We need a driverless electric robot for fruit orchards. It watches the trees on both sides with cameras, spot-sprays them, and pulls a small electric mower. We'll build about ten a year for an integrator who sets each one up for one grower, with his own software and cameras, so he must reach batteries and electronics on site without stripping the machine. Mid-priced: cost matters, but a breakdown in season matters more.

It has to stay under 1.5 m wide over the tyres, fold itself below 1.5 m high for low branches, fit a 3.4 m trailer however it's folded, and weigh under 700 kg with a full tank. Turn within a 3.2 m radius, measured to the outer tyre. Give me 230 mm ground clearance, 4 km/h, and a 15% grass slope that it can climb and stand on. All wheels should stay down when one meets a 180 mm rut. Cameras and nozzles need to sit at least 0.85 m out from the centre line and 1.4 m up, with 0.3 kg at each. Branches will catch them, and that mustn't break anything. Carry 20 litres of spray. The mower puts 100 kg on the hitch through a drawbar eye, 26 mm bore and 15 mm thick, and takes up to 2.5 kW from a blue 230 V 16 A socket. Reckon on 3.5 kW average draw and 2.5 hours per charge. If it bogs down, we pull it out from the front with 5.7 kN.

It works in rain and dust, on closed blocks with a supervisor nearby. Anyone must be able to stop it from either side or by radio, and it mustn't restart by itself. We cut, bend, weld, machine and paint in house, and have good suppliers for castings, forgings, gears, mouldings, extrusions, rubber, printing and electronics.

---

**What the orchard asks of it**

I plan on 570 kg dry, an estimate, so 590 kg with a full tank. The mower's 100 kg makes 690 kg, or 6.77 kN. A 15% slope takes 1.00 kN of that, and rolling on grass, at an assumed 0.08, another 0.54 kN. The wheels must therefore push with 1.54 kN, before the mower's own drag.

**Turning without tearing the grass**

| Choice | Alternative | Why it loses |
|---|---|---|
| Frame that bends in the middle | Skid steering | Scrub takes 0.6 × 5,788 N × 0.685 m = 2,380 N·m; the drives' rated torque gives 1,070, so every turn would need nearly their peak |
| | Steered front wheels | To turn within 3.2 m the inner wheel must steer 40°. Its tyre then leaves 480 mm between the wheels, or 400 inside two 40 mm frame tubes; a 19 inch battery is 442 wide |
| Roll joint between the frames | Sprung wheels | Four sets of arms and springs, at walking pace |
| One motor and differential per axle | Four wheel motors | Twice the motors, brakes and controllers |
| Folding masts with slipping drives | Fixed masts | Cameras at 1.6 m cannot pass below 1.5 m |

The steering pivot lies midway in a 1,370 mm wheelbase. At 35° the turning radius is 685 / tan 17.5° = 2.17 m, or 2.86 m to the outer tyre. The rear half rolls ±12° against the front, so with the frames straight one wheel can stand 1,070 × sin 12° = 222 mm above the others' plane. At full lock the least is (685 × sin 35° + 535 × cos 35°) × sin 12° = 173 mm, and some 5 mm more as the front frame pitches: about 178 mm.

**Pull at the wheels**

Each 1.5 kW motor gives 4.8 N·m at 3,000 rpm. Through 80:1 at 90%, halved by the differential, that is 172 N·m per wheel. Four wheels of 345 mm radius push with 2.0 kN and leave about 450 N for the mower's drag. Speed is 37.5 rpm, or 4.9 km/h.

The half shafts are 42CrMo4. At their 34.9 mm neck the 400 N·m peak gives 48 MPa in shear. Two taper roller bearings carry each wheel, so the transaxle's output shafts pass only torque.

**The joint in the middle**

Two coaxial 30 mm pins, 200 mm apart in spherical plain bearings, form the steering pivot. A 60 mm shaft in two bronze bushes forms the roll joint. A pin in a curved slot limits the roll, and horns that meet fixed pins limit the steering, so the actuator is not the end stop.

The 6 kN ball screw acts on a lever of 166 mm at one lock and 290 mm at the other, so at least 990 N·m. Without the mower's load, turning an axle with both wheels sliding would take about 0.6 × 2,894 N × 0.535 m = 930 N·m; the differential lets them roll, which takes less. The stroke used is 302 of 310 mm, and lock to lock takes 6.7 s.

**Masts that give way**

Each of the four masts pitches rearward on a self-locking worm gearbox, and its arm folds down on a worm gearmotor. Neither needs a brake.

- **Pitch:** mast and folded arm are about 3.3 kg, centred 0.45 m out: 15 N·m, an estimate, against 22 rated. A tolerance ring slips at 28 N·m, so 36 N on the arm, forward or back, lays the mast over.
- **Fold:** a level arm with its payload asks an estimated 5.1 N·m against 8 rated. Its ring slips at 18 N·m. That holds the arm to 3 g (15.3 N·m) and spares gears that bear 24.

Tilt sensors beyond the rings show the true angles after a slip. Laid masts rest on rubber buffers. Aluminium tube keeps the masts light, and a printed hoop arches over each camera.

**Batteries behind the electronics**

Two 51.2 V, 100 Ah rack batteries lie between the front wheels and slide out forward. The electronics cabinet in front of them swings up 80° on two gas springs. Open, these give 98 N·m against the cabinet's estimated 87. The integrator can add about 3 kg before they need replacing. If one fails, the other's 49 N·m lets the cabinet fall on whoever is at the batteries: a stay must lock it open. Most devices sit on standard rails, and the drivers and computers talk over CAN and Ethernet.

**Stopping, and leads across the joints**

Two stop buttons, a radio receiver and the charging plug's switch act on one safety relay. It drops the drive contactors, steering enable, mast supply and mower, and applies the brakes. A button on the cabinet resets it, only if every contactor and brake relay has dropped; the mower then waits for a new command.

Conduits hang in free loops across the waist. Cabinet leads bend at its hinge line, and mast leads loop past the pitch axis.

**Making ten a year**

Ten machines do not pay for moulds or dies. I use stock sections, flat blanks and bar, and buy the drives, wheels, cabinet and tank.

| Pieces | Material | Process | What it asks of the shape |
|---|---|---|---|
| Frame tubes, 40 × 40 × 3 | S235 | Sawn, drilled in jigs, welded | Straight lengths; braces with parallel mitres |
| Axle, nose, yoke and tongue plates | S355 | Laser cut, welded | Flat outlines; the roll housing and yoke eyes bored after welding |
| Trays, tank table | S235 | Laser cut, bent | Open folds |
| Control boxes | 5052 aluminium | Laser cut, bent | Corner gaps, sealed after painting |
| Side guards | 5052 aluminium | Punched, embossed | Studs kept off the screws |
| Half shafts | 42CrMo4 | Turned, hobbed, ground | Necks where the hob runs out |
| Wheel hubs | C45 | Turned, broached | A through spline |
| Roll bushes | Phosphor bronze | Turned | Flange and bore in one set-up |
| Masts, arms | 6063-T6 | Sawn, drilled, milled | Sleeves enter through one wall and stop on the other |
| Arm hubs | 7075-T6 | Turned | Round, with tapped flange |
| Hoops, aerial and lidar holders | PETG | Printed | Hoops lie flat, so layers run along them |

**Building and servicing it**

1. Weld and paint the frames and yoke; hang the actuator on the rear frame, join the frames and pin its other end.
2. Hang the transaxles on shims that take up the welding tolerance; fit the wheel ends.
3. Fit front deck, inverter and rack, then batteries and cabinet.
4. Fit the rear deck and sprayer. Masts are built on the bench, with each ring's slip checked.
5. Mount the wheels, lay the leads and test the stop circuit.

During servicing a ball lock pin holds the frames straight. Each battery weighs 45 kg and needs two people or a trolley.

**Against the brief**

| Target | Verdict |
|---|---|
| Width 1.5 m | Met: 1.32 m, arms folded |
| Folded height 1.5 m | Met: 1.31 m, at the tank cap |
| Trailer 3.4 m | Met: 3.01 m with the rear masts laid back and the frames locked straight |
| Under 700 kg | 590 kg estimated; to be weighed |
| Turn within 3.2 m | Met: 2.86 m |
| Clearance 230 mm | Met: 265 mm, under the axles |
| 4 km/h | Met: 4.9 km/h |
| Climb 15% | Met before the mower's drag, 2.0 kN rated against 1.54, while all four wheels grip, see below; that drag, with the mower's own pull on the slope, is to be tested and must stay under 450 N |
| Stand on 15% | Each motor brake must hold about 2.2 N·m, or 4.3 if the other axle loses its grip, plus the mower's pull; to be tested |
| 180 mm rut | Met straight ahead, 222 mm; just missed at full lock, about 178 mm; a roll slot for ±13° must give 831 × sin 13° = 187 mm, once the waist leads are checked |
| Reach 0.85 m out, 1.4 m up | Met: 0.96 m and 1.57 m at the least |
| 0.3 kg at each tip | Met: an estimated 5.1 N·m against 8 rated |
| Branches | Missed for pushes along the arm or from below; slip to be tested; see below |
| 20 litres | Met |
| Hitch, 100 kg | Met: about 30 MPa in the lower plate; a 19 mm pin in a 50 mm jaw takes the eye |
| Mower, 2.5 kW | Met: 3 kW inverter |
| 2.5 hours | Met when new: 10.24 kWh / 3.5 kW = 2.9 h from full to empty. Missed at 80% capacity, 2.3 h: the batteries must be larger, or be replaced before they fall below 86% |
| Tow, 5.7 kN | Not met yet: a steady pull alone brings up to 219 of 235 MPa, which leaves too little for jerks; see below |
| Stops and restart | Circuit provided; to be tested |
| Rain and dust | To be tested: the cabinet has filtered vents; the spray box's 27 bare air holes underneath need a filter first |
| Site access | Met without the bumper, which must lift off; see below |
| Breakdown in season | Not shown: the lives of bearings, gears and tolerance rings, and a list of spares, have to be worked out |
| Cost | Not costed; parts and hours must be priced before release |

What I accept, and what must change before release:

- The tow tube would see about 219 MPa if its ends were free, against a yield of 235. Its welded ends lower that, but the pull must be steady. A bogged robot comes free in jerks, and a torn-off eye can kill: the tube must be S355 with a thicker wall, sized for 11.4 kN, twice the pull.
- A spinning wheel robs its axle of pull. The other axle's rated 1.0 kN falls short of the 1.54 kN that the full slope asks. The transaxles need limited-slip differentials; what these add to the steering load has to be tested. Their locking torque must be limited: fully locked, with the mower on, the rear axle would take 0.6 × 4,068 N × 0.535 m = 1,306 N·m, and the actuator gives 990.
- The rings do not yield to a push along the arm, toward the machine, nor to one that lifts a level arm against its stop; mast and arm take those in bending. As nothing may break, arm stop and arm seat must give way on springs, set below what the 14 mm mast shaft bears, and trip a switch that halts the robot before their travel ends; load and travel have to be worked out.
- The lidar feeds a computer, not the safety relay, so it does not replace the supervisor. He cannot watch every row, so a pressure-sensitive bumper across the front must act on that relay, and lift off to free tow eye, cabinet and batteries. Its depth follows from the stopping distance, still to be measured, and may add no more than 0.39 m to the 3.01 m; if the robot needs more, its speed must come down toward 4 km/h. None of the changes I call for is in the model below yet; bumper, cabinet stay and tow tube must be in it before anyone builds from it.
- With every load at its peak the batteries give 280 A for seconds, above the 250 A fuse's rating. The fuse's time curve must allow it.

design.py (build123d, millimetres) builds the pieces and their assembly, and ends with product, the parts list, where each made piece names the folder of its shop programs. Part 1 of 6:

FILE: design.py
"""Robo Fermier: an articulated, four-wheel-drive electric orchard robot with two camera masts and two spray masts.

x points to the robot's left, y to its rear; the origin lies on the floor under the steering pivot.
"""

import contextlib
import functools
import math
from collections import defaultdict

from build123d import *


# Stance
STEER, STEER_LIMIT, TWIST_LIMIT = -15, 35, 12
AXLE_Y, TRACK, TYRE_R = 685, 1070, 345
LUGS, BEAD_R, RIM_R, RIM_HALF, RIM_T, TYRE_W = 17, 152, 170, 110, 3, 254  # tyre 27 x 10-12 on a rim 8.5 inches wide
STUDS, STUD_CIRCLE, PILOT_D, DISC_T = 5, 140, 94, 5  # wheel standard 5 x 140 with a 94 pilot
WHEEL_THREAD, WHEEL_PITCH, WHEEL_STUD_L, KNURL_D, KNURL_GRIP = 14, 1.5, 40, 15, 0.08  # the studs' knurls bite into reamed holes
NUT_SEAT_D, NUT_SEAT_RISE, NUT_FLARE, WHEEL_NUT_H = 16, 3, math.tan(math.radians(30)), 21  # 60 degree seats, on bosses that spring under the nuts

# Frames, of 40 x 40 x 3 tube
TUBE, TUBE_WALL, TUBE_R, VENT_D = 40, 3, 4, 4.2
FRAME_HALF, FRAME_LOW, FRAME_TOP = 330, 310, 710
FRONT_END, FRONT_WAIST, REAR_WAIST, REAR_END = -1075, -500, 560, 910
RAIL_X, INNER_HALF = FRAME_HALF - TUBE / 2, FRAME_HALF - TUBE
LOW_Z, TOP_Z, MID_Z = FRAME_LOW + TUBE / 2, FRAME_TOP - TUBE / 2, (FRAME_LOW + FRAME_TOP) / 2
POST_H, CROSS_L, AXLE_GAP = FRAME_TOP - FRAME_LOW, 2 * INNER_HALF, 75
FRONT_RAIL_L, REAR_RAIL_L = FRONT_WAIST - FRONT_END - 2 * TUBE, REAR_END - REAR_WAIST - 2 * TUBE
FRONT_SILL_L, REAR_SILL_L = -AXLE_Y - AXLE_GAP - FRONT_END - TUBE, REAR_END - TUBE - AXLE_Y - AXLE_GAP
SHORT_SILL_L = FRONT_WAIST - TUBE + AXLE_Y - AXLE_GAP
NOSE_RUN, BRACE_ANGLE, NOSE_W, NOSE_T = 300, 35, 260, 12
BRACE_L = NOSE_RUN / math.cos(math.radians(BRACE_ANGLE))
BRACE_X = FRAME_HALF - TUBE / 2 / math.cos(math.radians(BRACE_ANGLE))
FRONT_NOSE, REAR_NOSE, BULKHEAD_Y = FRONT_WAIST + NOSE_RUN, REAR_WAIST - NOSE_RUN, -390
PLATE_T, DECK_T = 8, 3
DECK_Z, BAY_HALF = FRAME_TOP + DECK_T, INNER_HALF - PLATE_T
FRONT_MID = (FRONT_END + FRONT_WAIST) / 2
GUARD_T, GUARD_L, GUARD_SCREW_Y, SILL_SCREW_PITCH = 2, FRONT_WAIST - FRONT_END, 210, 125
FRONT_SILL_Y = FRONT_END + TUBE + FRONT_SILL_L / 2
STUD_SIDE, STUD_H, STUD_PITCH = 28, 1.5, (64, 58)  # the tread plate's lozenges
DECK_SCREW_Y, SLOT_Y, CORNER_X, CORNER_Y = 90, -560, 251, -1015  # cables pass the deck behind the batteries and beside their ears
NOTCH_X, TRIM_L, TRIM_T = CORNER_X - 12, 32, 1.5
CLINCH = {4: (5.4, 7.9, 2), 5: (6.4, 8.7, 2), 6: (8.7, 11, 4)}  # self-clinching nuts: hole, body, height
RIVET_NUT, STANDOFF_D, STANDOFF_L = {4: (6, 2, 9), 5: (7, 2, 10), 6: (9, 3, 12)}, 4.2, 12  # rivet nuts: hole, grip, length as set
TOW_SCREW_X, TOW_PLATE_T, TOW_EYE_T, TOW_BUSH_D, TOW_BUSH_WALL, BAY_MOUTH, HEAD_TUBE_H = 75, 20, 15, 20, 3.5, 246, 30
STRIP_Z, STRIP_T = (610, 510), 6
EARTH_AT, FRONT_DECK_EARTH, REAR_DECK_EARTH = (50, 130), (280, -850), (-20, 850)
HITCH_Y, HITCH_PIN_D, PACKER_T, CLIP_WIRE = REAR_END + 45, 19, 10, 3  # a drawbar eye of 26 x 15 pitches 20 degrees each way
HITCH_PIN_L = 75  # from the pin's head to its cross hole, which lies well clear of the welded jaw
HITCH_Z = (FRAME_LOW + TUBE + PACKER_T, FRAME_LOW - PLATE_T)

# Wheel ends, measured outward from the axle plate
HOUSING_BOLTS, HANGER_Y = [(40 * a, 40 * b) for a in (1, -1) for b in (1, -1)], 56
SHIM_T, SPIGOT_D, SPIGOT_L = 2, 88, 16  # shims are cut from 0.5 to 4 thick, to fill the gap as it comes out of the welding jig
CASE_HALF = BAY_HALF - SHIM_T
BEARING_BORE, BEARING_D, BEARING_W, INNER_SEAT, OUTER_SEAT = 40, 68, 19, 24, 188  # taper roller bearing 32008
SPACER_D, SPACER_WALL = 48.3, 4
HOUSING_FLANGE, HOUSING_L, HUB_FACE, HUB_FLANGE, HUB_NUT_SEAT, HUB_WASHER_T = 14, 220, 281, 14, 256, 10
HUB_START, HUB_END, STUB_START, STUB_END, NUT_THREAD = OUTER_SEAT + BEARING_W, 297, -75, 296, 24
# Involute spline JIS D 2001 (NF E 22-141) 38 x 36 x 1, flank fit; 400 N m press its flanks with 34 MPa
SPLINE_D, SPLINE_MODULE, SPLINE_TEETH, SPLINE_ANGLE, SPLINE_SHIFT, SPLINE_PLAY = 38, 1, 36, 20, 0.8, 0.06
SPLINE_R, SPLINE_BORE = SPLINE_D / 2 - 0.1 * SPLINE_MODULE, SPLINE_D / 2 - SPLINE_MODULE  # the tips of the shaft's teeth, and of the hub's
SPLINE_ROOT = SPLINE_MODULE * (SPLINE_TEETH / 2 + SPLINE_SHIFT - 1.25)  # the hob cuts 0.25 under the standard's root
NECKS, NECK_R, NECK_FILLET = [(-35, -SPIGOT_L), (HUB_START + 8, HUB_START + 20)], SPLINE_ROOT - 0.1, 1.5  # the hob runs out in these
SPLINES, HUB_SPLINE = [(STUB_START, NECKS[0][0]), (NECKS[1][1], HUB_NUT_SEAT - 3)], (HUB_START + 13, HUB_NUT_SEAT)
MOTOR_Y, MOTOR_FACE, MOTOR_BOLT, AXLE_RATIO = 130, -62, 58, 80

# Centre joint
TWIST_TUBE_Y, TWIST_TUBE_L, TWIST_D, BUSH_D, BUSH_L, BUSH_FLANGE = -410, 235, 60, 70, 45, 5
YOKE_Y, YOKE_T, YOKE_W, YOKE_H = TWIST_TUBE_Y + TWIST_TUBE_L + BUSH_FLANGE, 20, 160, 340
TWIST_SHAFT_Y, TWIST_SHAFT_L, RETAINER_T = TWIST_TUBE_Y - BUSH_FLANGE - 1, 275, 12
STOP_R, STOP_D, STOP_L = 145, 25, 58
PIVOT_Z, PIVOT_D, JOURNAL_D, LUG_T, TONGUE_T, FORK_GAP = (MID_Z - 100, MID_Z + 100), 30, 40, 12, 20, 28
BALL_D, BALL_W, BALL_RING_W, TONGUE_WAIST = 47, 22, 18, 60  # spherical plain bearing GE30
PIVOT_STACK, PIVOT_SLEEVE_L, PIVOT_HEAD_D, PIVOT_HEAD_T, PIVOT_SCREW_R = FORK_GAP / 2 + LUG_T, 18, 68, 8, 27
PIVOT_SEAT, PIVOT_TOP = PIVOT_STACK + SHIM_T, PIVOT_STACK + SHIM_T + PIVOT_HEAD_T
STEER_STOP, STEER_STOP_R, HORN_R, LOCK_PIN_D, LOCK_PIN_R, STOW_R = STEER_LIMIT + 0.5, 95, 112, 16, 60, 128
LOCK_PIN_GRIP = 60  # a stock length, whose balls spring out well clear of the welded fork
SENSOR_SCREW_Y, SENSOR_RISE, SENSOR_T, MAGNET_THREAD_L, TWIST_THREAD_L = (100, 130), 49, 3, 10, 44
LINE_BORE_STOCK, NIPPLE_THREAD_L = 0.4, 8
RAM_BASE, RAM_TIP, RAM_GAP, RAM_LUG_T, RAM_PIN_D = (-260, -130), (-240, 640), 26, 10, 16
RAM_BARREL, RAM_ROD, RAM_EYE, RAM_SHOULDER, RAM_WASHER_T = 555, 490, 25, RAM_GAP + 2 * RAM_LUG_T + 0.5, 6
RAM_HEAD_D, RAM_HEAD_T, RAM_FLATS, CLEVIS_Z = 24, 6, 19, (MID_Z + RAM_GAP / 2, MID_Z - RAM_GAP / 2 - RAM_LUG_T)

# Front bay
TRAY_Z, TRAY_T, TRAY_PITCH, BATTERY_Y, BATTERY_POST, BATTERY_POST_T = 430, 3, 140, -1000, (65, 50), 8
BATTERY_W, BATTERY_D, BATTERY_H, EAR_X, EAR_T, EAR_Z = 442, 420, 133, 232.5, 3, (38, 95)  # 19 inch rack, 3U
TRAY_Y, SHELVES = (BATTERY_Y + EAR_T + BATTERY_POST_T, BATTERY_Y + BATTERY_D), [TRAY_Z + TRAY_T + k * TRAY_PITCH for k in range(2)]
WEDGE_X, WEDGE_Y, WEDGE_T = 198, (-650, -590), 5  # a battery presses each wedge down to 4
POWER_BOX_SCREWS = [(s * 240, y) for s in (1, -1) for y in (-970, -890)]
CONTROLLER_SCREWS = [(55 * a, 85 * b) for a in (1, -1) for b in (1, -1)]
CONTROLLER_X = -150
INVERTER_Y, INVERTER_SCREWS = -785, [(238 * a, 150 * b) for a in (1, -1) for b in (1, -1)]
DECK_DEVICES = {"Cabinet breaker": [(-280, -680)], "Inverter breaker": [(280, -740)], "Brake relay": [(-284, -775), (-260, -775)],
                "Fuse box": [(-280, -865), (280, -640)]}
DEVICE_SCREW_Y, IMPLEMENT_AT, INLET_AT = 36, (175, -550), (-200, 180, 87)

# Cabinet
CABINET_W, CABINET_H, CABINET_D, CABINET_R, CABINET_WALL = 500, 700, 190, 26, 4
CABINET_Y, CABINET_Z, CABINET_SIDE = -1100, 795, 245
DOOR_GAP, DOOR_D, DOOR_WALL, DOOR_LIMIT = 2, 23, 3, 110
DOOR_FACE = -CABINET_D - DOOR_GAP - DOOR_D
HINGE_X, HINGE_Y, HINGE_Z, LOCK_X, LOCK_Z = 257, -198, 277, -192, 275
UPRIGHT_X, UPRIGHT_W, UPRIGHT_D, UPRIGHT_WALL, UPRIGHT_R, UPRIGHT_Z = 236, 50, 25, 2, 3, (FRAME_TOP, 1130)
RACK_BOLT_X, RACK_BOLT_Z = 226, 1112.5
HOOD_BAR, HOOD_BAR_X, HOOD_BAR_Z, HOOD_BOLT_Z = 20, 192, (750, 1160), (785, 1115)  # the cabinet swings up off the battery bay on these bars
HOOD_Y, HOOD_Z, HOOD_LIMIT, SHOULDER_D, SHOULDER_L, SHOULDER_THREAD_L = CABINET_Y + HOOD_BAR / 2, 1150, 80, 8, (10, 20), 11  # ISO 7379
GAS_Z, GAS_STROKE, GAS_TUBE_L, GAS_ROD_L = (1008, 725), 150, 205, 245  # shut, the springs lie on dead centre with 9 of their stroke left
GAS_X, HINGE_HOLE = HOOD_BAR_X - HOOD_BAR / 2 - SHOULDER_L[1] / 2, SHOULDER_D + 0.1
LATCH_X, LATCH_SCREW_Z, LATCH_RISE, LATCH_PIN_Y, LATCH_LIMIT = 276, 681, 21, -16, 45
VENT_AT, STOP_AT, SWITCH_AT, LIDAR_Z = (-105, 240), (-100, 37), (-92, 120), -245
RESET_AT = (-190, -150)  # on the cabinet's top
SIDE_RIVETS = [(-166, -208), (-113, -208), (-136, 134)]
KEEPER_AT, KEEPER_SCREWS = (-71, LATCH_SCREW_Z + LATCH_RISE - CABINET_Z), [(20, 10), (20, -10)]
GLAND_X, GLAND_Y = range(-204, 205, 34), -95
GLANDS = {"Gland M16": 16, "Large gland": 25, "Split gland": 25, "Aerial gland": 25}  # their threads; each bore takes one round lead
CABINET_GLAND_KINDS = {2: "Split gland", 4: "Large gland", 6: "Split gland", 8: "Large gland", 10: "Split gland"}  # the others are M16
PANEL_Y, PANEL_T, PANEL_SCREWS = -18, 2, [(195 * a, 290 * b) for a in (1, -1) for b in (1, -1)]
DIN_Z, DUCT_Z, DIN_L, DIN_SCREW_X = (205, 20), (108, -62), 400, 172  # rail to EN 60715, 35 x 7.5
RAIL_DEVICES = {"Main converter": (0, -140, 110, 125, 150, 4), "Supply fuses": (0, -62, 36, 90, 68, 4), "Logic converter": (0, -23, 32, 125, 102, 3),
                "Safety converter": (0, 18, 40, 125, 113, 3), "Safety relay": (0, 65, 45, 100, 115, 6), "Network switch": (0, 108, 30, 110, 90, 3),
                "Navigation unit": (0, 163, 70, 90, 60, 3), "Steering driver": (1, -170, 54, 100, 70, 4), "Mast driver": (1, -102, 72, 100, 60, 6),
                "Mast contactor": (1, -38, 45, 90, 68, 3), "Load fuses": (1, 1, 27, 70, 52, 3), "Safety fuses": (1, 46, 56, 70, 52, 8),
                "Logic fuses": (1, 96, 35, 70, 52, 5), "Terminal row": (1, 158, 80, 70, 52, 10)}  # rail, place, width, height, depth, terminals
COMPUTER_AT, COMPUTER_SCREW_Z, BOARD_AT = [(-135, -190), (0, -190)], 88, (135, -190)
BOARD_W, BOARD_H, BOARD_T, BOARD_HOLES = 110, 90, 1.6, [(50 * a, 40 * b) for a in (1, -1) for b in (1, -1)]
BOARD_TERMINALS = [(-44, 8), (-44, -12), (-27, -36), (-9, -36), (9, -36), (27, -36), (44, 16), (44, -6),
                   (-44, 26)]  # the loads' supply, CAN, four outputs, two inputs, the logic's supply

# Rack, of 25 x 25 x 2 aluminium tube
RACK_TUBE, RACK_WALL, RACK_X, RACK_Y, RACK_TOP, RACK_FOOT_T = 25, 2, 250, -547.5, 1125, 5
RACK_POST_L = RACK_TOP - DECK_Z - RACK_FOOT_T
RACK_RAIL_L = RACK_Y - RACK_TUBE / 2 - FRONT_END - RACK_TUBE
RACK_HALF, RACK_BACK, ROOF_T, RACK_FOOT_SCREW = RACK_X + RACK_TUBE / 2, RACK_Y + RACK_TUBE / 2, 3, 28
ROOF_Y, ROOF_L, BACK_PANEL_H, BACK_PANEL_Z = -810, 510, 300, 970
GNSS_Y, GNSS_POST_H, GNSS_FOOT_THREAD_L, GNSS_THREAD, GNSS_PITCH = -850, 100, 20, 15.875, 2.309  # 5/8-11 UNC
AERIAL_BASES, AERIAL_PITCH, AERIAL_BASE_H = [(195, -720), (-195, -665)], 100, 30
TWIN_AT, TWIN_PITCH, TWIN_H = (-125, -790), 26, 80

# Control boxes
BOX_W, BOX_H, BOX_T, LID_D, PILLARS = 380, 300, 1.5, 20, [(110, -105), (-110, -105)]
GASKET_T, LID_GAP, LID_SCREW_X, LID_SCREW_IN = 3, 2, 110, 9  # the lid squeezes its foam by a third
SPRAY_BOX_D, SPRAY_BOX_Z, RADIO_BOX_D = 187, 1010, 143
STAND_X, STAND_Y, STAND_Z, STAND_WALL, STAND_BOLT_Z = 178, REAR_WAIST + TUBE, (520, 1150), 2, (680, 700)
SPRAY_BOX_SCREWS = [(STAND_X * a, 125 * b) for a in (1, -1) for b in (1, -1)]
RADIO_BOX_SCREWS = [(160, 120), (-160, 120)]
BOX_GLAND_X, FAN_AT, SOCKET_AT, BOX_BOARD_AT = (-162, -130, -80, -48, -16, 16, 48, 80, 130, 162), (53, 85), (-60, 105), (60, 30)
BOX_GLAND_RISE, ROCKER_AT, ROCKER_HOLE, AERIAL_RING = 110, (5, 105), (19.2, 12.9), 5.5
MODULE_AT, MODULE_SCREW_Y = [(-85, 30), (85, 30)], 50

# Sprayer
TANK_Y, TABLE_H, TABLE_HALF, TABLE_L, TABLE_FOOT = 703, 90, 150, 130, 172
TANK_SCREWS, TABLE_SCREW_Y = [(110 * a, 40 * b) for a in (1, -1) for b in (1, -1)], 40
TANK_ROWS = [(0, 284, 160, 36), (55, 290, 164, 40), (110, 316, 172, 48), (165, 352, 182, 58), (220, 370, 187, 66), (275, 377, 189, 70),
             (330, 380, 190, 72), (365, 378, 190, 74), (395, 356, 189, 78), (420, 308, 188, 84), (442, 226, 186, 90)]  # height, width, depth, corner
NECK_D, NECK_TOP, CAP_D, CAP_H = 172, 490, 198, 36
BUNG_AT, DRAIN_AT, TANK_EYE_X = (-104, 44, 443), (0, 86, 20), 85
PUMP_AT, PUMP_SCREW_X, STRAINER_AT, VALVE_Z = (0, 745), 70, (-130, 828), 820
POLE_X, POLE_D, POLE_WALL, POLE_Z, SOCKET_X, JUNCTION_X = 240, 20, 3, (490, 1230), 100, 175
CLAMP_HALF, CLAMP_PITCH = 18, 33  # pipe clamp DIN 3015-1, group 3
POLE_Y = REAR_END + STRIP_T + CLAMP_HALF
REAR_DECK_SCREW_Y, CABLE_RAIL_Y, LAMP_SCREW_Z = 620, 912, 12

# Masts, measured from their pitch axis
MAST_Z, MASTS = 772, {"front": (300, -1038), "rear": (310, 695)}  # gearbox centres
MAST_OUT, MAST_RATIO, WORM_DROP, WORM_FACE = 54, 50, 30, 80  # NMRV030: 14 bore, 5 key, 30 centres
GEARBOX_HALF, GEARBOX_SCREWS, GEARBOX_PLATE_Y = 28, [(23 * a, 23 * b) for a in (1, -1) for b in (1, -1)], (-34, 41)  # M6 on a 65 circle
NEMA_W, NEMA_PILOT, NEMA_SCREWS = 57, 38.1, [(23.57 * a, 23.57 * b) for a in (1, -1) for b in (1, -1)]  # the gearbox's NEMA 23 input
ADAPTER_T, ADAPTER_BOSS, WORM_BORE, WORM_FLAT, PITCH_SHAFT_L = 8, 2, 8, 3, 24
MAST_SHAFT_D, SLEEVE_HALF, MAST_THREAD_L, MAST_SCREWS = 14, 31.5, 12, [(15 * a, 15 * b) for b in (1, -1) for a in (1, -1)]
MAST_KEY, MAST_KEY_L, MAST_KEY_DEPTH, MAST_KEY_AT = 5, 32, 3, 0  # DIN 6885 A 5 x 5
LOWER_MAST, LOWER_Z, UPPER_MAST, UPPER_Z, MAST_WALL = (30, 60), (-210, 410), (25, 50), (290, 820), 2
SPLICE_Z, CHEEK_T, GUIDE_T, DRIVER_Z, DRIVER_SCREW = (330, 390), 3, 2, 632, 28
JUNCTION_SCREW_Z = (DRIVER_Z - DRIVER_SCREW, DRIVER_Z + DRIVER_SCREW)
MAST_SLOT, MAST_SLOT_Z, PAD_Y, PAD_Z, PAD_T, PAD_PITCH = (85, 14), 242, 20, -155, 5, 22
SLEEVE_D, SLEEVE_SEAT = 10, 10.2  # a sleeve goes in through one wall of its tube, and its screw clamps the other wall through it
MAST_FACE, MAST_COLLAR, MAST_BOSS_D, MAST_CLUTCH, CLUTCH_Z = MAST_OUT - LOWER_MAST[0] / 2, SLEEVE_HALF + 1.5, 28, (20, 22, 20), (37.5, 58.5)
CIRCLIP_D, CIRCLIP_T, CIRCLIP_GROOVE, MAST_SHAFT_END, SHOULDER_R = 19, 1.2, (62, 63.3), 66, 0.8  # DIN 471 for a 20 shaft
MAST_SLIP, ARM_SLIP = 28, 18  # N m at which the tolerance rings slip: over what rough ground asks of them, under what the gears behind them bear
MAST_SENSOR_AT, ARM_SENSOR_X, TILT_PITCH, TILT_L, TILT_LUG_T, TILT_LEAD_H = (15, 612), 150, 38, 28, 3, 7.5
REST_Y, REST_T, REST_PITCH, REST_LEAD = {"front": -570, "rear": 842}, 5, 28, 35
BUFFERS = {"front": ("Tall buffer", 30), "rear": ("Short buffer", 25)}  # the laid mast presses its buffer in by 1
HINGE_OUT, HINGE_UP, HEAD_T, HEAD_BOLT_Z, ARM_STOP_AT = 36, 773, 8, (8, -28), (-111, -22.5)
FOLD_STOP_AT, FOLD_STOP_D, FOLD_STOP_L = (-22.5, -60), 20, 42  # the folded arm meets it
ARM_BEARING_BORE, ARM_BEARING_D, ARM_BEARING_W, ARM_BEARING_Z = 30, 42, 10, 12  # double-row angular contact bearing 3806
ARM_FLANGE_R, ARM_FLANGE_Z, ARM_FLANGE_SCREW_R, ARM_LIP_Z, ARM_DOWEL_D, ARM_DOWEL_L = 33, HEAD_T + 5, 29, 24, 4, 10
RING_D, RING_WALL, RING_T, RING_GROOVE = 29, 1.9, 0.65, (ARM_BEARING_Z - 0.7, ARM_BEARING_Z + 0.5)  # the groove runs on under the bearing
SLIP_RING, DRIVE_SLEEVE_Z, ARM_BORE_Z = (20, 22, 16), (10, 29), 30
FOLD_SHAFT_D, FOLD_SHAFT_L, FOLD_KEY, FOLD_KEYWAY, FOLD_SHAFT_HOLE = 12, 28, 4, 7.8, 18  # key to DIN 6885, which passes through the head plate
GEARMOTOR_T, GEARMOTOR_SCREWS = 34, [(14 * a, y) for a in (1, -1) for y in (-11, 30)]
PITCH_GEAR, FOLD_GEAR = (10, 23), (FOLD_SHAFT_D, 29)  # inside each gearmotor: the diameters of its journal and its worm wheel
ARM_TUBE, ARM_SPAN, ARM_SCREW_X, ARM_HUB_H, TOOL_X, ARM_STOP_L, ARM_STOP_THREAD_L = 25, (-125, 590), 20, 34, 572, 50, 14
HOOP_R, HOOP_T, HOOP_W, HOOP_FOOT_Y, STRUT_L, STRUT_BOLT_X, STRUT_BOSS = 120, 10, 40, 112, 170, (-160, -140), 27

# Turned profiles: (radius, height), round the section
SLIP, PRESS, LEAD_IN = 0.04, 0.05, 0.5  # off the diameter of a shaft that slides in; off that of a bearing's seat; a bore's chamfer
CUP_R, ARM_SEAT_D, HUB_PILOT_R = (BEARING_D - PRESS) / 2, ARM_BEARING_D - PRESS / 2.5, (BEARING_BORE - SLIP) / 2
HOUSING = [(35, -SPIGOT_L), (43, -SPIGOT_L), ((SPIGOT_D - SLIP) / 2, 1 - SPIGOT_L), ((SPIGOT_D - SLIP) / 2, 0), (68, 0), (68, HOUSING_FLANGE),
           (45, HOUSING_FLANGE), (45, HOUSING_L - 1), (44, HOUSING_L), (34.5, HOUSING_L), (CUP_R, HOUSING_L - LEAD_IN), (CUP_R, OUTER_SEAT), (30, OUTER_SEAT),
           (30, INNER_SEAT), (CUP_R, INNER_SEAT), (CUP_R, 7), (34.5, 6), (34.5, LEAD_IN - SPIGOT_L)]
STUB_AXLE = [(0, STUB_START), (SPLINE_R - 1, STUB_START), (SPLINE_R, STUB_START + 1), (SPLINE_R, -SPIGOT_L), (25, -SPIGOT_L), (25, INNER_SEAT - BEARING_W),
             (BEARING_BORE / 2, INNER_SEAT - BEARING_W), (BEARING_BORE / 2, HUB_START - 1), (HUB_PILOT_R, HUB_START - 1), (HUB_PILOT_R, NECKS[1][0] - 1),
             (SPLINE_R, NECKS[1][0]), (SPLINE_R, SPLINES[1][1] - 1), (SPLINE_R - 1, SPLINES[1][1]), (NUT_THREAD / 2, SPLINES[1][1]),
             (NUT_THREAD / 2, STUB_END - 1), (11, STUB_END), (0, STUB_END)]
WHEEL_HUB = [(BEARING_BORE / 2 + LEAD_IN, HUB_START), (24.5, HUB_START), (25, HUB_START + 1), (25, HUB_START + 18), (40, HUB_START + 33),
             (40, HUB_FACE - HUB_FLANGE), (86, HUB_FACE - HUB_FLANGE), (86, HUB_FACE),
             (PILOT_D / 2 - 0.1, HUB_FACE), (PILOT_D / 2 - 0.1, HUB_END - 1), (46, HUB_END), (30.5, HUB_END), (30, HUB_END - LEAD_IN), (30, HUB_NUT_SEAT),
             (SPLINE_BORE, HUB_NUT_SEAT), (SPLINE_BORE, HUB_SPLINE[0] + 2), (19.5, HUB_SPLINE[0]), (BEARING_BORE / 2, HUB_SPLINE[0]),
             (BEARING_BORE / 2, HUB_START + LEAD_IN)]
TWIST_TUBE = [(35.8, 0), (44, 0), (45, 1), (45, TWIST_TUBE_L - 1), (44, TWIST_TUBE_L), (35.8, TWIST_TUBE_L), (BUSH_D / 2, TWIST_TUBE_L - 0.8), (BUSH_D / 2, 0.8)]
TWIST_BUSH = [(30.5, -BUSH_FLANGE), (42.5, -BUSH_FLANGE), (42.5, 0), (BUSH_D / 2 + 0.045, 0), (BUSH_D / 2 + 0.045, BUSH_L - 1), (34.5, BUSH_L), (30.5, BUSH_L),
              (TWIST_D / 2, BUSH_L - 0.5), (TWIST_D / 2, 0.5 - BUSH_FLANGE)]
TWIST_SHAFT = [(0, 0), (29, 0), (TWIST_D / 2 - 0.15, 1), (TWIST_D / 2 - 0.15, TWIST_SHAFT_L - 1), (29, TWIST_SHAFT_L), (0, TWIST_SHAFT_L)]
PIVOT_PIN = [(0, -66), (11, -66), (NUT_THREAD / 2, -65), (NUT_THREAD / 2, -24), (14, -24), ((PIVOT_D - SLIP) / 2, -23), ((PIVOT_D - SLIP) / 2, BALL_W / 2),
             (19, BALL_W / 2), ((JOURNAL_D - SLIP) / 2, BALL_W / 2 + 1), ((JOURNAL_D - SLIP) / 2, PIVOT_SEAT), (PIVOT_HEAD_D / 2, PIVOT_SEAT),
             (PIVOT_HEAD_D / 2, PIVOT_TOP - 1), (PIVOT_HEAD_D / 2 - 1, PIVOT_TOP), (0, PIVOT_TOP)]
PIVOT_SLEEVE = [(PIVOT_D / 2, 0), ((JOURNAL_D - SLIP) / 2, 0), ((JOURNAL_D - SLIP) / 2, PIVOT_SLEEVE_L - 1), (19, PIVOT_SLEEVE_L),
                (PIVOT_D / 2 + LEAD_IN, PIVOT_SLEEVE_L), (PIVOT_D / 2, PIVOT_SLEEVE_L - LEAD_IN)]
RAM_PIN = [(0, -69), (5, -69), (6, -68), (6, -RAM_SHOULDER), (7.6, -RAM_SHOULDER), (RAM_PIN_D / 2 - SLIP, LEAD_IN - RAM_SHOULDER), (RAM_PIN_D / 2 - SLIP, 0),
           (RAM_HEAD_D / 2, 0), (RAM_HEAD_D / 2, RAM_HEAD_T - 1), (RAM_HEAD_D / 2 - 1, RAM_HEAD_T), (0, RAM_HEAD_T)]
MAST_JOURNAL_R, CLUTCH_SEAT_R, CLUTCH_LAND_R = ((d - SLIP) / 2 for d in (MAST_SHAFT_D, *MAST_CLUTCH[:2]))
MAST_SHAFT = [(0, -31), (6.5, -31), (MAST_JOURNAL_R, -30.5), (MAST_JOURNAL_R, SLEEVE_HALF, SHOULDER_R), (13, SLEEVE_HALF), (13, MAST_COLLAR),
              (CLUTCH_LAND_R, MAST_COLLAR), (CLUTCH_LAND_R, CLUTCH_Z[0]), (CLUTCH_SEAT_R, CLUTCH_Z[0]), (CLUTCH_SEAT_R, MAST_SHAFT_END - LEAD_IN),
              (CLUTCH_SEAT_R - LEAD_IN, MAST_SHAFT_END), (0, MAST_SHAFT_END)]
MAST_HUB = [(MAST_CLUTCH[1] / 2 + LEAD_IN, MAST_COLLAR), (28, MAST_COLLAR), (28, MAST_FACE), (MAST_BOSS_D / 2 - 0.1, MAST_FACE),
            (MAST_BOSS_D / 2 - 0.1, CIRCLIP_GROOVE[0] - LEAD_IN), (MAST_BOSS_D / 2 - 0.6, CIRCLIP_GROOVE[0]), (MAST_CLUTCH[0] / 2, CIRCLIP_GROOVE[0]),
            (MAST_CLUTCH[0] / 2, CLUTCH_Z[1]), (MAST_CLUTCH[1] / 2, CLUTCH_Z[1]), (MAST_CLUTCH[1] / 2, MAST_COLLAR + LEAD_IN)]
ARM_BEARING_TOP, ARM_JOURNAL_R, ARM_HUB_START = ARM_BEARING_Z + ARM_BEARING_W, ARM_BEARING_BORE / 2, HEAD_T + 0.5
ARM_HOUSING = [(ARM_SEAT_D / 2 + LEAD_IN, HEAD_T), (ARM_FLANGE_R, HEAD_T), (ARM_FLANGE_R, ARM_FLANGE_Z), (25, ARM_FLANGE_Z), (25, ARM_LIP_Z - 1), (24, ARM_LIP_Z),
               (19.5, ARM_LIP_Z), (19.5, ARM_BEARING_TOP), (ARM_SEAT_D / 2, ARM_BEARING_TOP), (ARM_SEAT_D / 2, HEAD_T + LEAD_IN)]
ARM_SPACER = [(19.5, 0), ((ARM_BEARING_D - 0.2) / 2, 0), ((ARM_BEARING_D - 0.2) / 2, ARM_BEARING_Z - HEAD_T), (19.5, ARM_BEARING_Z - HEAD_T)]
ARM_HUB = [(SLIP_RING[1] / 2 + LEAD_IN, ARM_HUB_START), (ARM_JOURNAL_R - LEAD_IN, ARM_HUB_START), (ARM_JOURNAL_R, ARM_HUB_START + LEAD_IN),
           (ARM_JOURNAL_R, ARM_BEARING_TOP), (16.5, ARM_BEARING_TOP), (16.5, ARM_LIP_Z + 0.5), (25, ARM_LIP_Z + 0.5), (25, ARM_HUB_H), (0, ARM_HUB_H),
           (0, ARM_BORE_Z), (SLIP_RING[1] / 2, ARM_BORE_Z), (SLIP_RING[1] / 2, ARM_HUB_START + LEAD_IN)]
DRIVE_SLEEVE = [(FOLD_SHAFT_D / 2 + LEAD_IN, DRIVE_SLEEVE_Z[0]), (SLIP_RING[0] / 2, DRIVE_SLEEVE_Z[0]), (SLIP_RING[0] / 2, DRIVE_SLEEVE_Z[1] - 1),
                (SLIP_RING[0] / 2 - LEAD_IN, DRIVE_SLEEVE_Z[1]), (FOLD_SHAFT_D / 2, DRIVE_SLEEVE_Z[1]), (FOLD_SHAFT_D / 2, DRIVE_SLEEVE_Z[0] + LEAD_IN)]
ARM_STOP = [(0, 0), (10, 0), (10, ARM_STOP_L - 1), (9, ARM_STOP_L), (0, ARM_STOP_L)]
GNSS_POST = [(0, 0), (15, 0), (15, 6), (11, 10), (11, GNSS_POST_H), (GNSS_THREAD / 2, GNSS_POST_H), (GNSS_THREAD / 2, GNSS_POST_H + 17),
    (6.9, GNSS_POST_H + 18), (0, GNSS_POST_H + 18)]

# Materials and finishes
S235, S355, ALU, ALU_TUBE, ALU_SHEET = "mild steel S235", "structural steel S355", "aluminium 6061-T6", "aluminium 6063-T6", "aluminium 5052-H32"
BLACK, GREY, YELLOW, BLUE = "#1b1c1f paint", "#c3c9cd paint", "#ecd936 plastic", "#1f4fa0 paint"
DARK, LIGHT, WHITE, RED, BRIGHT, ZINC = "#202124 plastic", "#c9cdcd plastic", "#eef0ee plastic", "#d8362c plastic", "aluminium", "zinc steel"

UP, DOWN, LEFT, RIGHT, BACK, FRONT = (0, 0, 1), (0, 0, -1), (1, 0, 0), (-1, 0, 0), (0, 1, 0), (0, -1, 0)
SIDES, CUT = (1, -1), Mode.SUBTRACT
COARSE = {3: 0.5, 4: 0.7, 5: 0.8, 6: 1, 8: 1.25, 10: 1.5, 12: 1.75, 14: 2, 20: 2.5}
PIECES = {}


def listed(**entry):
    """Enters a piece in the parts list, under the name of its function."""
    def enter(make):
        folder = make.__name__.removeprefix("make_")
        PIECES[folder.replace("_", " ").capitalize()] = entry if "bought" in entry else {"folder": folder, **entry}
        return functools.cache(make)
    return enter


def made(material, finish, **more):
    return listed(material=material, finish=finish, **more)


def bought(name, finish, grams, **more):
    return listed(bought=name, finish=finish, grams=grams, **more)


def thread(d, spots, way, depth, male=False, pitch=None):
    """Threads that start at the spots and run along way."""
    return [{"male": male, "d": d, "pitch": pitch or COARSE[d], "from": list(p), "to": list(Vector(p) + Vector(way) * depth)} for p in spots]


# Features, used inside BuildPart

def block(x, y, z, r=0, along="Z", mode=Mode.ADD):
    """A box. Each size is a centred width or a (from, to) pair; r rounds the edges that run along one axis."""
    spans = [sorted(s) if isinstance(s, tuple) else (-s / 2, s / 2) for s in (x, y, z)]
    k = "XYZ".index(along)
    w, h, length = (spans[(k + i) % 3][1] - spans[(k + i) % 3][0] for i in (1, 2, 3))
    with BuildSketch(Plane([sum(s) / 2 for s in spans], x_dir=(BACK, UP, LEFT)[k], z_dir=(LEFT, BACK, UP)[k])) as face:
        RectangleRounded(w, h, r) if r else Rectangle(w, h)
    extrude(face.sketch.moved(Location(Vector((LEFT, BACK, UP)[k]) * -length / 2)), length, dir=(LEFT, BACK, UP)[k], mode=mode)


def pegs(d, spots, way, length, mode=Mode.ADD):
    """Cylinders that start at the spots and run along way."""
    with Locations(*[Plane(p, z_dir=way) for p in spots]):
        Cylinder(d / 2, length, align=(Align.CENTER, Align.CENTER, Align.MIN), mode=mode)


def holes(d, spots, way=UP, depth=30):
    pegs(d, spots, way, depth, CUT)


def blind_hole(d, spot, way, depth):
    """A hole for a thread of that depth, with the tap drill's run-out and point."""
    core = d - COARSE[d]
    holes(d, [spot], way, depth)
    holes(core, [spot], way, depth + 0.6 * d)
    with Locations(Plane(Vector(spot) + Vector(way) * (depth + 0.6 * d), z_dir=way)):
        Cone(core / 2, 0, 0.3 * core, align=(Align.CENTER, Align.CENTER, Align.MIN), mode=CUT)


def sleeve_holes(d, spots, way):
    """From the middle of a tube: a sleeve's seat through the wall toward way, and its screw's hole through the other."""
    holes(SLEEVE_SEAT, spots, way)
    holes(d, spots, Vector(way) * -1)


def lead_in(d, spot, way):
    """The chamfer at a bore's mouth."""
    with Locations(Plane(spot, z_dir=way)):
        Cone(d / 2 + LEAD_IN, d / 2 - LEAD_IN, 2 * LEAD_IN, align=(Align.CENTER, Align.CENTER, Align.MIN), mode=CUT)


def outline(points, plane=Plane.XY):
    """A sketch through the points; a third number rounds that corner."""
    with BuildSketch(plane) as shape:
        Polygon(*[p[:2] for p in points], align=None)
        for p in points:
            if len(p) > 2:
                fillet(shape.vertices().sort_by_distance((*p[:2], 0))[0], p[2])
    return shape.sketch


def slab(points, t, plane=Plane.XY, mode=Mode.ADD):
    extrude(outline(points, plane), t, dir=plane.z_dir, mode=mode)


def turned(profile, plane=Plane.XZ, mode=Mode.ADD):
    """Revolves (radius, height) points about the plane's upright axis."""
    revolve(outline(profile, plane), Axis(plane.origin, plane.y_dir), mode=mode)


def folded(path, t, r):
    """The section of sheet of thickness t, bent with inner radius r along a centre line."""
    path, left, right = [Vector(p) for p in path], [], []
    runs = [(b - a).normalized() for a, b in zip(path, path[1:])]
    for p, a, b in zip(path, runs[:1] + runs, runs + runs[-1:]):
        out, turn = Vector(-(a + b).Y, (a + b).X) * t / 2 / (1 + a.dot(b)), a.cross(b).Z
        radii = [(), ()] if abs(turn) < 1e-6 else [(r,), (r + t,)][::1 if turn > 0 else -1]
        left.append(((p + out).X, (p + out).Y, *radii[0]))
        right.append(((p - out).X, (p - out).Y, *radii[1]))
    return right + left[::-1]


def bent(path, t, width, plane=Plane.XZ):
    """Sheet bent along a centre line in the plane, centred on it."""
    slab(folded(path, t, t), width, plane.offset(-width / 2))


def tube(along, span, w=TUBE, h=TUBE, wall=TUBE_WALL, r=TUBE_R):
    """Rectangular tube; w lies along the next axis and h along the one after."""
    k = "XYZ".index(along)
    for less, mode in ((0, Mode.ADD), (wall, CUT)):
        sizes = [span, w - 2 * less, h - 2 * less]
        block(*sizes[-k:], *sizes[:-k], r=max(r - less, 0), along=along, mode=mode)


def keyway(w, length, floor, z):
    """A round-ended keyway on the +x side of a shaft that lies along z."""
    with BuildSketch(Plane((floor, 0, z), x_dir=UP, z_dir=LEFT)) as slot:
        SlotOverall(length, w)
    extrude(slot.sketch, w, mode=CUT)


def hexagon(across_flats, z=0):
    with BuildSketch(Plane.XY.offset(z)) as shape:
        RegularPolygon(across_flats / 2, 6, major_radius=False)
    return shape.sketch


def row(count, pitch, middle=0):
    return [middle + pitch * (k - (count - 1) / 2) for k in range(count)]


def spun(x, y, angle):
    """The point (x, y) turned about the origin."""
    return tuple(Vector(x, y).rotate(Axis.Z, angle))[:2]


def spline_teeth(play=0):
    """Six points round each tooth of the spline: root, middle and tip of one flank, and back down the other."""
    pitch, angle = SPLINE_MODULE * SPLINE_TEETH / 2, math.radians(SPLINE_ANGLE)
    radii, thickness = (SPLINE_ROOT, (SPLINE_ROOT + SPLINE_D / 2) / 2, SPLINE_D / 2), SPLINE_MODULE * (math.pi / 2 + 2 * SPLINE_SHIFT * math.tan(angle)) - play
    involute = [math.tan(a) - a for a in (math.acos(pitch * math.cos(angle) / r) for r in (pitch, *radii))]
    flank = [(r, math.degrees(thickness / (2 * pitch) + involute[0] - turn)) for r, turn in zip(radii, involute[1:])]
    return [[spun(r, 0, 360 * k / SPLINE_TEETH + s * half) for s in (-1, 1) for r, half in flank[::-s]] for k in range(SPLINE_TEETH)]


def spline(span, play=0, outside=False):
    """Cuts the spline into a bore, or into the outside of a shaft, that lies along z."""
    teeth = spline_teeth(play)
    with BuildSketch(Plane.XY.offset(span[0])) as section:
        if outside:
            Circle(SPLINE_R + 2 * SPLINE_MODULE)
        with BuildLine():
            for tooth, following in zip(teeth, teeth[1:] + teeth[:1]):
                ThreePointArc(*tooth[:3])
                Line(tooth[2], tooth[3])
                ThreePointArc(*tooth[3:])
                Line(tooth[5], following[0])
        make_face(mode=CUT if outside else Mode.ADD)
    extrude(section.sketch, span[1] - span[0], dir=UP, mode=CUT)


# Frames

def frame_tube(along, length, *hole_sets):
    """A frame member with its vent underneath; each hole set is (diameter, spots, way, depth)."""
    with BuildPart() as member:
        tube(along, length)
        for hole_set in ((VENT_D, [(0, 0, -TUBE / 2)], UP, TUBE / 2), *hole_sets):
            holes(*hole_set)
    return member.part


def nut_seats(spots, way):
    return RIVET_NUT[6][0], spots, way, TUBE / 2


@made(S235, BLACK)
def make_corner_post():
    with BuildPart() as post:
        tube("Z", POST_H)
    return post.part


def rest_screws(section):
    return [(s * RAIL_X, y) for s in SIDES for y in row(2, REST_PITCH, REST_Y[section])]


@made(S235, BLACK)
def make_front_rail():
    top = row(2, 2 * DECK_SCREW_Y) + [math.copysign(y - FRONT_MID, x) for x, y in rest_screws("front")]
    return frame_tube("Y", FRONT_RAIL_L, nut_seats([(TUBE / 2, y, 0) for y in row(3, GUARD_SCREW_Y)], RIGHT), nut_seats([(0, y, TUBE / 2) for y in top], DOWN))


@made(S235, BLACK)
def make_front_sill():
    return frame_tube("Y", FRONT_SILL_L, nut_seats([(TUBE / 2, y, 0) for y in row(2, SILL_SCREW_PITCH)], RIGHT))


@made(S235, BLACK)
def make_short_sill():
    return frame_tube("Y", SHORT_SILL_L)


@made(S235, BLACK)
def make_rear_rail():
    middle = (REAR_WAIST + REAR_END) / 2
    top = [(0, y - middle, TUBE / 2) for y in (REAR_DECK_SCREW_Y, *row(2, REST_PITCH, REST_Y["rear"]))]
    return frame_tube("Y", REAR_RAIL_L, nut_seats(top, DOWN))


@made(S235, BLACK)
def make_rear_sill():
    return frame_tube("Y", REAR_SILL_L)


@made(S235, BLACK)
def make_cross_tube():
    return frame_tube("X", CROSS_L, (11, [(s * RACK_X, 0, TUBE / 2) for s in SIDES], DOWN, TUBE / 2))


@made(S235, BLACK)
def make_tow_tube():
    return frame_tube("X", CROSS_L, (TOW_BUSH_D, [(s * TOW_SCREW_X, -TUBE / 2, 0) for s in SIDES], BACK, TUBE))


@made(S235, BLACK)
def make_tow_bush():
    with BuildPart() as bush:
        pegs(TOW_BUSH_D, [(0, 0)], UP, TUBE)
        holes(TOW_BUSH_D - 2 * TOW_BUSH_WALL, [(0, 0)], UP, TUBE)
    return bush.part


HEAD_HALF, STUB_X = MASTS["front"][0] - GEARBOX_HALF - PLATE_T, (BAY_MOUTH + INNER_HALF) / 2


@made(S235, BLACK)
def make_head_tube():  # it lies on the two stubs, so that the upper battery slides out under it
    with BuildPart() as member:
        tube("X", 2 * HEAD_HALF, h=HEAD_TUBE_H)
        holes(VENT_D, [(0, 0, -HEAD_TUBE_H / 2)], UP, TUBE_WALL)
    return member.part


@made(S235, BLACK)
def make_head_stub():
    with BuildPart() as member:
        tube("X", INNER_HALF - BAY_MOUTH)
        holes(*nut_seats([(LATCH_X - STUB_X, -TUBE / 2, LATCH_SCREW_Z - TOP_Z)], BACK)[:3], TUBE)
    return member.part


@made(S235, BLACK)
def make_stand_tube():
    return frame_tube("X", CROSS_L, nut_seats([(s * STAND_X, TUBE / 2, z - TOP_Z) for s in SIDES for z in STAND_BOLT_Z], FRONT))


@made(S235, BLACK)
def make_tail_tube():
    return frame_tube("X", CROSS_L, nut_seats([(x, 0, TUBE / 2) for x in row(3, POLE_X)], DOWN),
        nut_seats([(s * JUNCTION_X + x, TUBE / 2, 0) for s in SIDES for x in row(2, 50)], FRONT))


@made(S235, BLACK)
def make_brace():
    slant = Vector(UP).rotate(Axis.Y, -BRACE_ANGLE)
    with BuildPart() as brace:
        tube("Z", BRACE_L + 2 * TUBE)
        split(bisect_by=Plane((0, 0, BRACE_L / 2), z_dir=slant), keep=Keep.BOTTOM)
        split(bisect_by=Plane((0, 0, -BRACE_L / 2), z_dir=slant), keep=Keep.TOP)
    return brace.part


@made(S355, BLACK)
def make_axle_plate():
    half = [(60, -80, 20), (AXLE_Y - REAR_WAIST, -35, 15), (AXLE_Y - REAR_WAIST, 200, 20), (78, 300, 20), (78, 355, 8)]
    with BuildPart() as plate:
        slab(half + [(-x, y, r) for x, y, r in half[::-1]], PLATE_T)
        holes(SPIGOT_D + 2, [(0, 0)])  # the housing takes its place from the transaxle, and these holes leave it room
        holes(12, HOUSING_BOLTS)
        holes(10, [(s * HANGER_Y, 0) for s in SIDES])
        block(110, (215, 300), (0, PLATE_T), r=20, mode=CUT)
    return plate.part


@made(S355, BLACK)
def make_front_nose():
    play = math.degrees(1 / STOP_R)
    with BuildPart() as plate:
        with BuildSketch():
            RectangleRounded(NOSE_W, POST_H, 6)
            Circle(45.2, mode=CUT)
            SlotArc(Edge.make_circle(STOP_R, start_angle=90 - TWIST_LIMIT + play, end_angle=90 + TWIST_LIMIT - play), STOP_D + 2, mode=CUT)
            with Locations((0, -120)):
                SlotOverall(140, 60, mode=CUT)
        extrude(amount=NOSE_T)
    return plate.part


@made(S355, BLACK)
def make_bulkhead():
    with BuildPart() as plate:
        block(490, POST_H - 2 * TUBE, (0, PLATE_T))
        holes(90.4, [(0, 0)])
        block((90, 200), 220, (0, PLATE_T), r=25, mode=CUT)
        holes(6, [(CONTROLLER_X + x, y + 30) for x, y in CONTROLLER_SCREWS] + [EARTH_AT])
    return plate.part


@made(S355, BLACK)
def make_rear_nose():
    with BuildPart() as plate:
        block(NOSE_W, POST_H, (0, NOSE_T), r=6)
        holes(50, [(0, 160), (0, -160)])
        holes(6, [(y, x) for x, y in CONTROLLER_SCREWS])
    return plate.part


@made(S235, BLACK)
def make_battery_tray():
    side, middle = BAY_HALF - TRAY_T / 2, sum(TRAY_Y) / 2
    with BuildPart() as tray:
        bent([(-side, 60), (-side, TRAY_T / 2), (side, TRAY_T / 2), (side, 60)], TRAY_T, TRAY_Y[1] - TRAY_Y[0])
        holes(CLINCH[6][0], [(x, y - middle) for x, y in POWER_BOX_SCREWS])
        for x in row(3, 130):
            block((x - 45, x + 45), (-60, 170), (0, TRAY_T), r=20, mode=CUT)
    return tray.part

@made(S235, BLACK)
def make_battery_post():  # drilled to serve either way up
    with BuildPart() as post:
        block((0, BATTERY_POST[0]), (0, BATTERY_POST_T), POST_H)
        block((0, BATTERY_POST_T), (0, BATTERY_POST[1]), POST_H)
        holes(6, [(INNER_HALF - EAR_X, 0, s * (z + up - MID_Z)) for s in SIDES for z in SHELVES for up in EAR_Z], BACK, BATTERY_POST_T)
    return post.part


@bought("self-adhesive rubber wedge 60 x 20 x 5", "black rubber", 6, material="rubber EPDM")
def make_battery_wedge():
    front, back = (y - sum(WEDGE_Y) / 2 for y in WEDGE_Y)
    with BuildPart() as wedge:
        slab([(front, 0), (back, 0), (back, -WEDGE_T), (0, -WEDGE_T), (front, -2)], 20, Plane.YZ.offset(-10))
    return wedge.part


@made(S235, BLACK)
def make_cabinet_upright():
    middle = sum(UPRIGHT_Z) / 2
    with BuildPart() as upright:
        tube("Z", UPRIGHT_Z[1] - UPRIGHT_Z[0], UPRIGHT_W, UPRIGHT_D, UPRIGHT_WALL, UPRIGHT_R)
        holes(RIVET_NUT[5][0], [(RACK_BOLT_X - UPRIGHT_X, -UPRIGHT_D / 2, RACK_BOLT_Z - middle)], BACK)
        holes(9, [(-UPRIGHT_W / 2, 0, z) for z in row(15, 25, -10)], LEFT, UPRIGHT_W)
        holes(9, [(10, -UPRIGHT_D / 2, z) for z in row(7, 50)], BACK)
    return upright.part


@made(S235, BLACK)
def make_hinge_lug():
    r, back = HOOD_BAR / 2 - 1, FRONT_END - 3 - HOOD_Y
    with BuildPart() as lug:
        slab([(-r, -56), (back, -56), (back, -20), (r, r, 8), (-r, r, 8)], PLATE_T)
        holes(HINGE_HOLE, [(0, 0)])
    return lug.part


@made(S235, BLACK)
def make_spring_tab():
    r, half = HOOD_BAR / 2 - 1, HEAD_TUBE_H / 2 - TUBE_R
    with BuildPart() as tab:
        slab([(FRONT_END - HOOD_Y, -half), (FRONT_END - HOOD_Y, half), (-r, half, 8), (-r, -half, 8)], PLATE_T)
        holes(6, [(0, 0)])
    return tab.part


@made(ALU, BRIGHT)
def make_hood_bar():
    with BuildPart() as bar:
        block(HOOD_BAR, HOOD_BAR, tuple(z - HOOD_Z for z in HOOD_BAR_Z))
        holes(6, [(-HOOD_BAR / 2, 0, z - HOOD_Z) for z in (HOOD_Z, GAS_Z[0])], LEFT)
        holes(6, [(0, -HOOD_BAR / 2, z - HOOD_Z) for z in HOOD_BOLT_Z], BACK)
    return bar.part


@made(S235, BLACK)
def make_tail_strip():
    with BuildPart() as strip:
        block(2 * FRAME_HALF - 16, 40, (0, STRIP_T), r=3)
        holes(6, [(0, 0)] + [(x, 0) for s in SIDES for x in row(2, CLAMP_PITCH, s * POLE_X) + row(2, 60, s * SOCKET_X)])
        holes(11, [(s * x, 0) for s in SIDES for x in (25, 48, 100, 155, 180, 205, 278)])
    return strip.part


@made(S355, BLACK)
def make_hitch_plate():
    with BuildPart() as plate:
        slab([(-70, -77, 4), (70, -77, 4), (70, -45, 20), (26, 30, 20), (-26, 30, 20), (-70, -45, 20)], PLATE_T)
        holes(HITCH_PIN_D + 1, [(0, 0)])
    return plate.part


@made(S235, BLACK)
def make_hitch_packer():
    with BuildPart() as bar:
        block(160, TUBE, (0, PACKER_T), r=3)
    return bar.part


@made(S355, BLACK)
def make_tow_plate():
    with BuildPart() as plate:
        block(190, 36, (0, TOW_PLATE_T), r=6)
        holes(13.5, [(s * TOW_SCREW_X, 0) for s in SIDES])
    return plate.part


@made(S355, BLACK)
def make_tow_eye():
    with BuildPart() as eye:
        slab([(-16, 0), (-16, -108, 30), (-27, -133, 20), (-27, -183, 26), (27, -183, 26), (27, -133, 20), (16, -108, 30), (16, 0)], TOW_EYE_T)
        holes(26, [(0, -155)])
    return eye.part


def lozenges(columns, rows, screws):
    """Middles of the tread plate's studs, but for those that a screw head would meet."""
    spots = [(x, y) for x in row(columns, STUD_PITCH[0]) for y in row(rows, STUD_PITCH[1])]
    return [(x, y) for x, y in spots if all(abs(x - a) + abs(y - b) > STUD_SIDE + 3 for a, b in screws)]


def emboss(spots):
    """Raises a square stud, turned 45 degrees, at each spot of a 2 mm sheet."""
    with BuildSketch() as base:
        Rectangle(STUD_SIDE + 2 * STUD_H, STUD_SIDE + 2 * STUD_H, rotation=45)
    stud = extrude(base.sketch, STUD_H, taper=45, mode=Mode.PRIVATE)
    for z, mode in ((GUARD_T, Mode.ADD), (0, CUT)):
        with Locations(*[(x, y, z) for x, y in spots]):
            add(stud, mode=mode)


GUARD_SCREWS = [(y, TOP_Z - MID_Z) for y in row(3, GUARD_SCREW_Y)] + [(y - FRONT_MID, LOW_Z - MID_Z) for y in row(2, SILL_SCREW_PITCH, FRONT_SILL_Y)]
GUARD_NOTCH = (-AXLE_Y - FRONT_MID, -POST_H / 2, 76, 111)
GUARD_STUDS = [(x, y) for x, y in lozenges(9, 7, GUARD_SCREWS) if abs(x - GUARD_NOTCH[0]) > GUARD_NOTCH[2] + STUD_SIDE or y > GUARD_NOTCH[1] + GUARD_NOTCH[3] + STUD_SIDE]


def guard(side):
    x, y, w, h = GUARD_NOTCH
    with BuildPart() as sheet:
        block(GUARD_L, POST_H, (0, GUARD_T))
        block((side * x - w, side * x + w), (y, y + h), (0, GUARD_T), mode=CUT)
        holes(6.6, [(side * a, b) for a, b in GUARD_SCREWS])
        emboss([(side * a, b) for a, b in GUARD_STUDS])
    return sheet.part


@made(ALU_SHEET, "#26262b paint")
def make_left_guard():
    return guard(1)


@made(ALU_SHEET, "#26262b paint")
def make_right_guard():
    return guard(-1)


def gearbox_slots(section):
    """Lets a deck pass over its two gearbox plates and their welds."""
    x, y = MASTS[section]
    for s in SIDES:
        block((s * (x - GEARBOX_HALF + 4), s * (x - GEARBOX_HALF - PLATE_T - 4)), (y + GEARBOX_PLATE_Y[0] - 4, y + GEARBOX_PLATE_Y[1] + 2), (0, DECK_T),
            mode=CUT)


FRONT_DECK_SCREWS = [(s * RAIL_X, y) for s in SIDES for y in row(2, 2 * DECK_SCREW_Y, FRONT_MID)]
RACK_SCREWS = [(s * RACK_X, y) for s in SIDES for y in row(2, 2 * RACK_FOOT_SCREW, RACK_Y)]
REAR_DECK_SCREWS = [(x, REAR_END - TUBE / 2) for x in row(3, POLE_X)] + [(s * RAIL_X, REAR_DECK_SCREW_Y) for s in SIDES]
TABLE_SCREWS = [(s * TABLE_FOOT, y) for s in SIDES for y in row(2, 2 * TABLE_SCREW_Y, TANK_Y)]
PUMP_SCREWS = [(PUMP_AT[0] + s * PUMP_SCREW_X, PUMP_AT[1] + 38) for s in SIDES]
FRONT_DECK_NUTS = {6: [(x, y + INVERTER_Y) for x, y in INVERTER_SCREWS] + [FRONT_DECK_EARTH], 5: RACK_SCREWS,
                   4: [(x, y + s * DEVICE_SCREW_Y) for spots in DECK_DEVICES.values() for x, y in spots for s in SIDES] +
                      [(IMPLEMENT_AT[0] + s * DEVICE_SCREW_Y, IMPLEMENT_AT[1]) for s in SIDES]}
REAR_DECK_NUTS = {6: TABLE_SCREWS + [REAR_DECK_EARTH], 5: PUMP_SCREWS, 4: [(STRAINER_AT[0], STRAINER_AT[1] + s * DEVICE_SCREW_Y) for s in SIDES]}


@made(S235, BLACK)
def make_front_deck():
    with BuildPart() as deck:
        block(2 * FRAME_HALF, (FRONT_END, FRONT_WAIST), (0, DECK_T), r=4)
        block(2 * HEAD_HALF, (FRONT_END, FRONT_END + TUBE + 4), (0, DECK_T), mode=CUT)
        block((-190, 100), (SLOT_Y - 16, SLOT_Y + 16), (0, DECK_T), r=6, mode=CUT)
        for s in SIDES:
            block((s * NOTCH_X, s * HEAD_HALF), (FRONT_END, BATTERY_Y + 5), (0, DECK_T), mode=CUT)
        gearbox_slots("front")
        holes(6.6, FRONT_DECK_SCREWS + rest_screws("front"))
        for d, spots in FRONT_DECK_NUTS.items():
            holes(CLINCH[d][0], spots)
    return deck.part


@made(S235, BLACK)
def make_rear_deck():
    with BuildPart() as deck:
        block(2 * FRAME_HALF, (REAR_WAIST + TUBE + 4, REAR_END), (0, DECK_T), r=4)
        for s in SIDES:
            block((s * STAND_X - 15, s * STAND_X + 15), (REAR_WAIST, STAND_Y + 28), (0, DECK_T), r=2, mode=CUT)
        block(240, (620, 675), (0, DECK_T), r=15, mode=CUT)
        block((20, 200), (805, 860), (0, DECK_T), r=15, mode=CUT)
        gearbox_slots("rear")
        holes(6.6, REAR_DECK_SCREWS + rest_screws("rear"))
        for d, spots in REAR_DECK_NUTS.items():
            holes(CLINCH[d][0], spots)
    return deck.part


# Wheel ends

HANGER_SPOTS = [(0, s * HANGER_Y) for s in SIDES]


@made("steel C45", BLACK)
def make_bearing_housing():
    with BuildPart() as housing:
        turned(HOUSING)
        holes(11, HOUSING_BOLTS)
        holes(16, HANGER_SPOTS)
    return housing.part


@made(S235, ZINC)
def make_axle_shim():
    with BuildPart() as shim:
        pegs(136, [(0, 0)], UP, SHIM_T)
        holes(SPIGOT_D + 1, [(0, 0)])
        holes(11, HOUSING_BOLTS)
        holes(9, HANGER_SPOTS)
    return shim.part


@made(S355, "steel")
def make_bearing_spacer():  # ground to leave its pair of bearings 0.03 to 0.08 of end float under the tightened nut
    return ring(SPACER_D - 2 * SPACER_WALL, SPACER_D, OUTER_SEAT - INNER_SEAT)
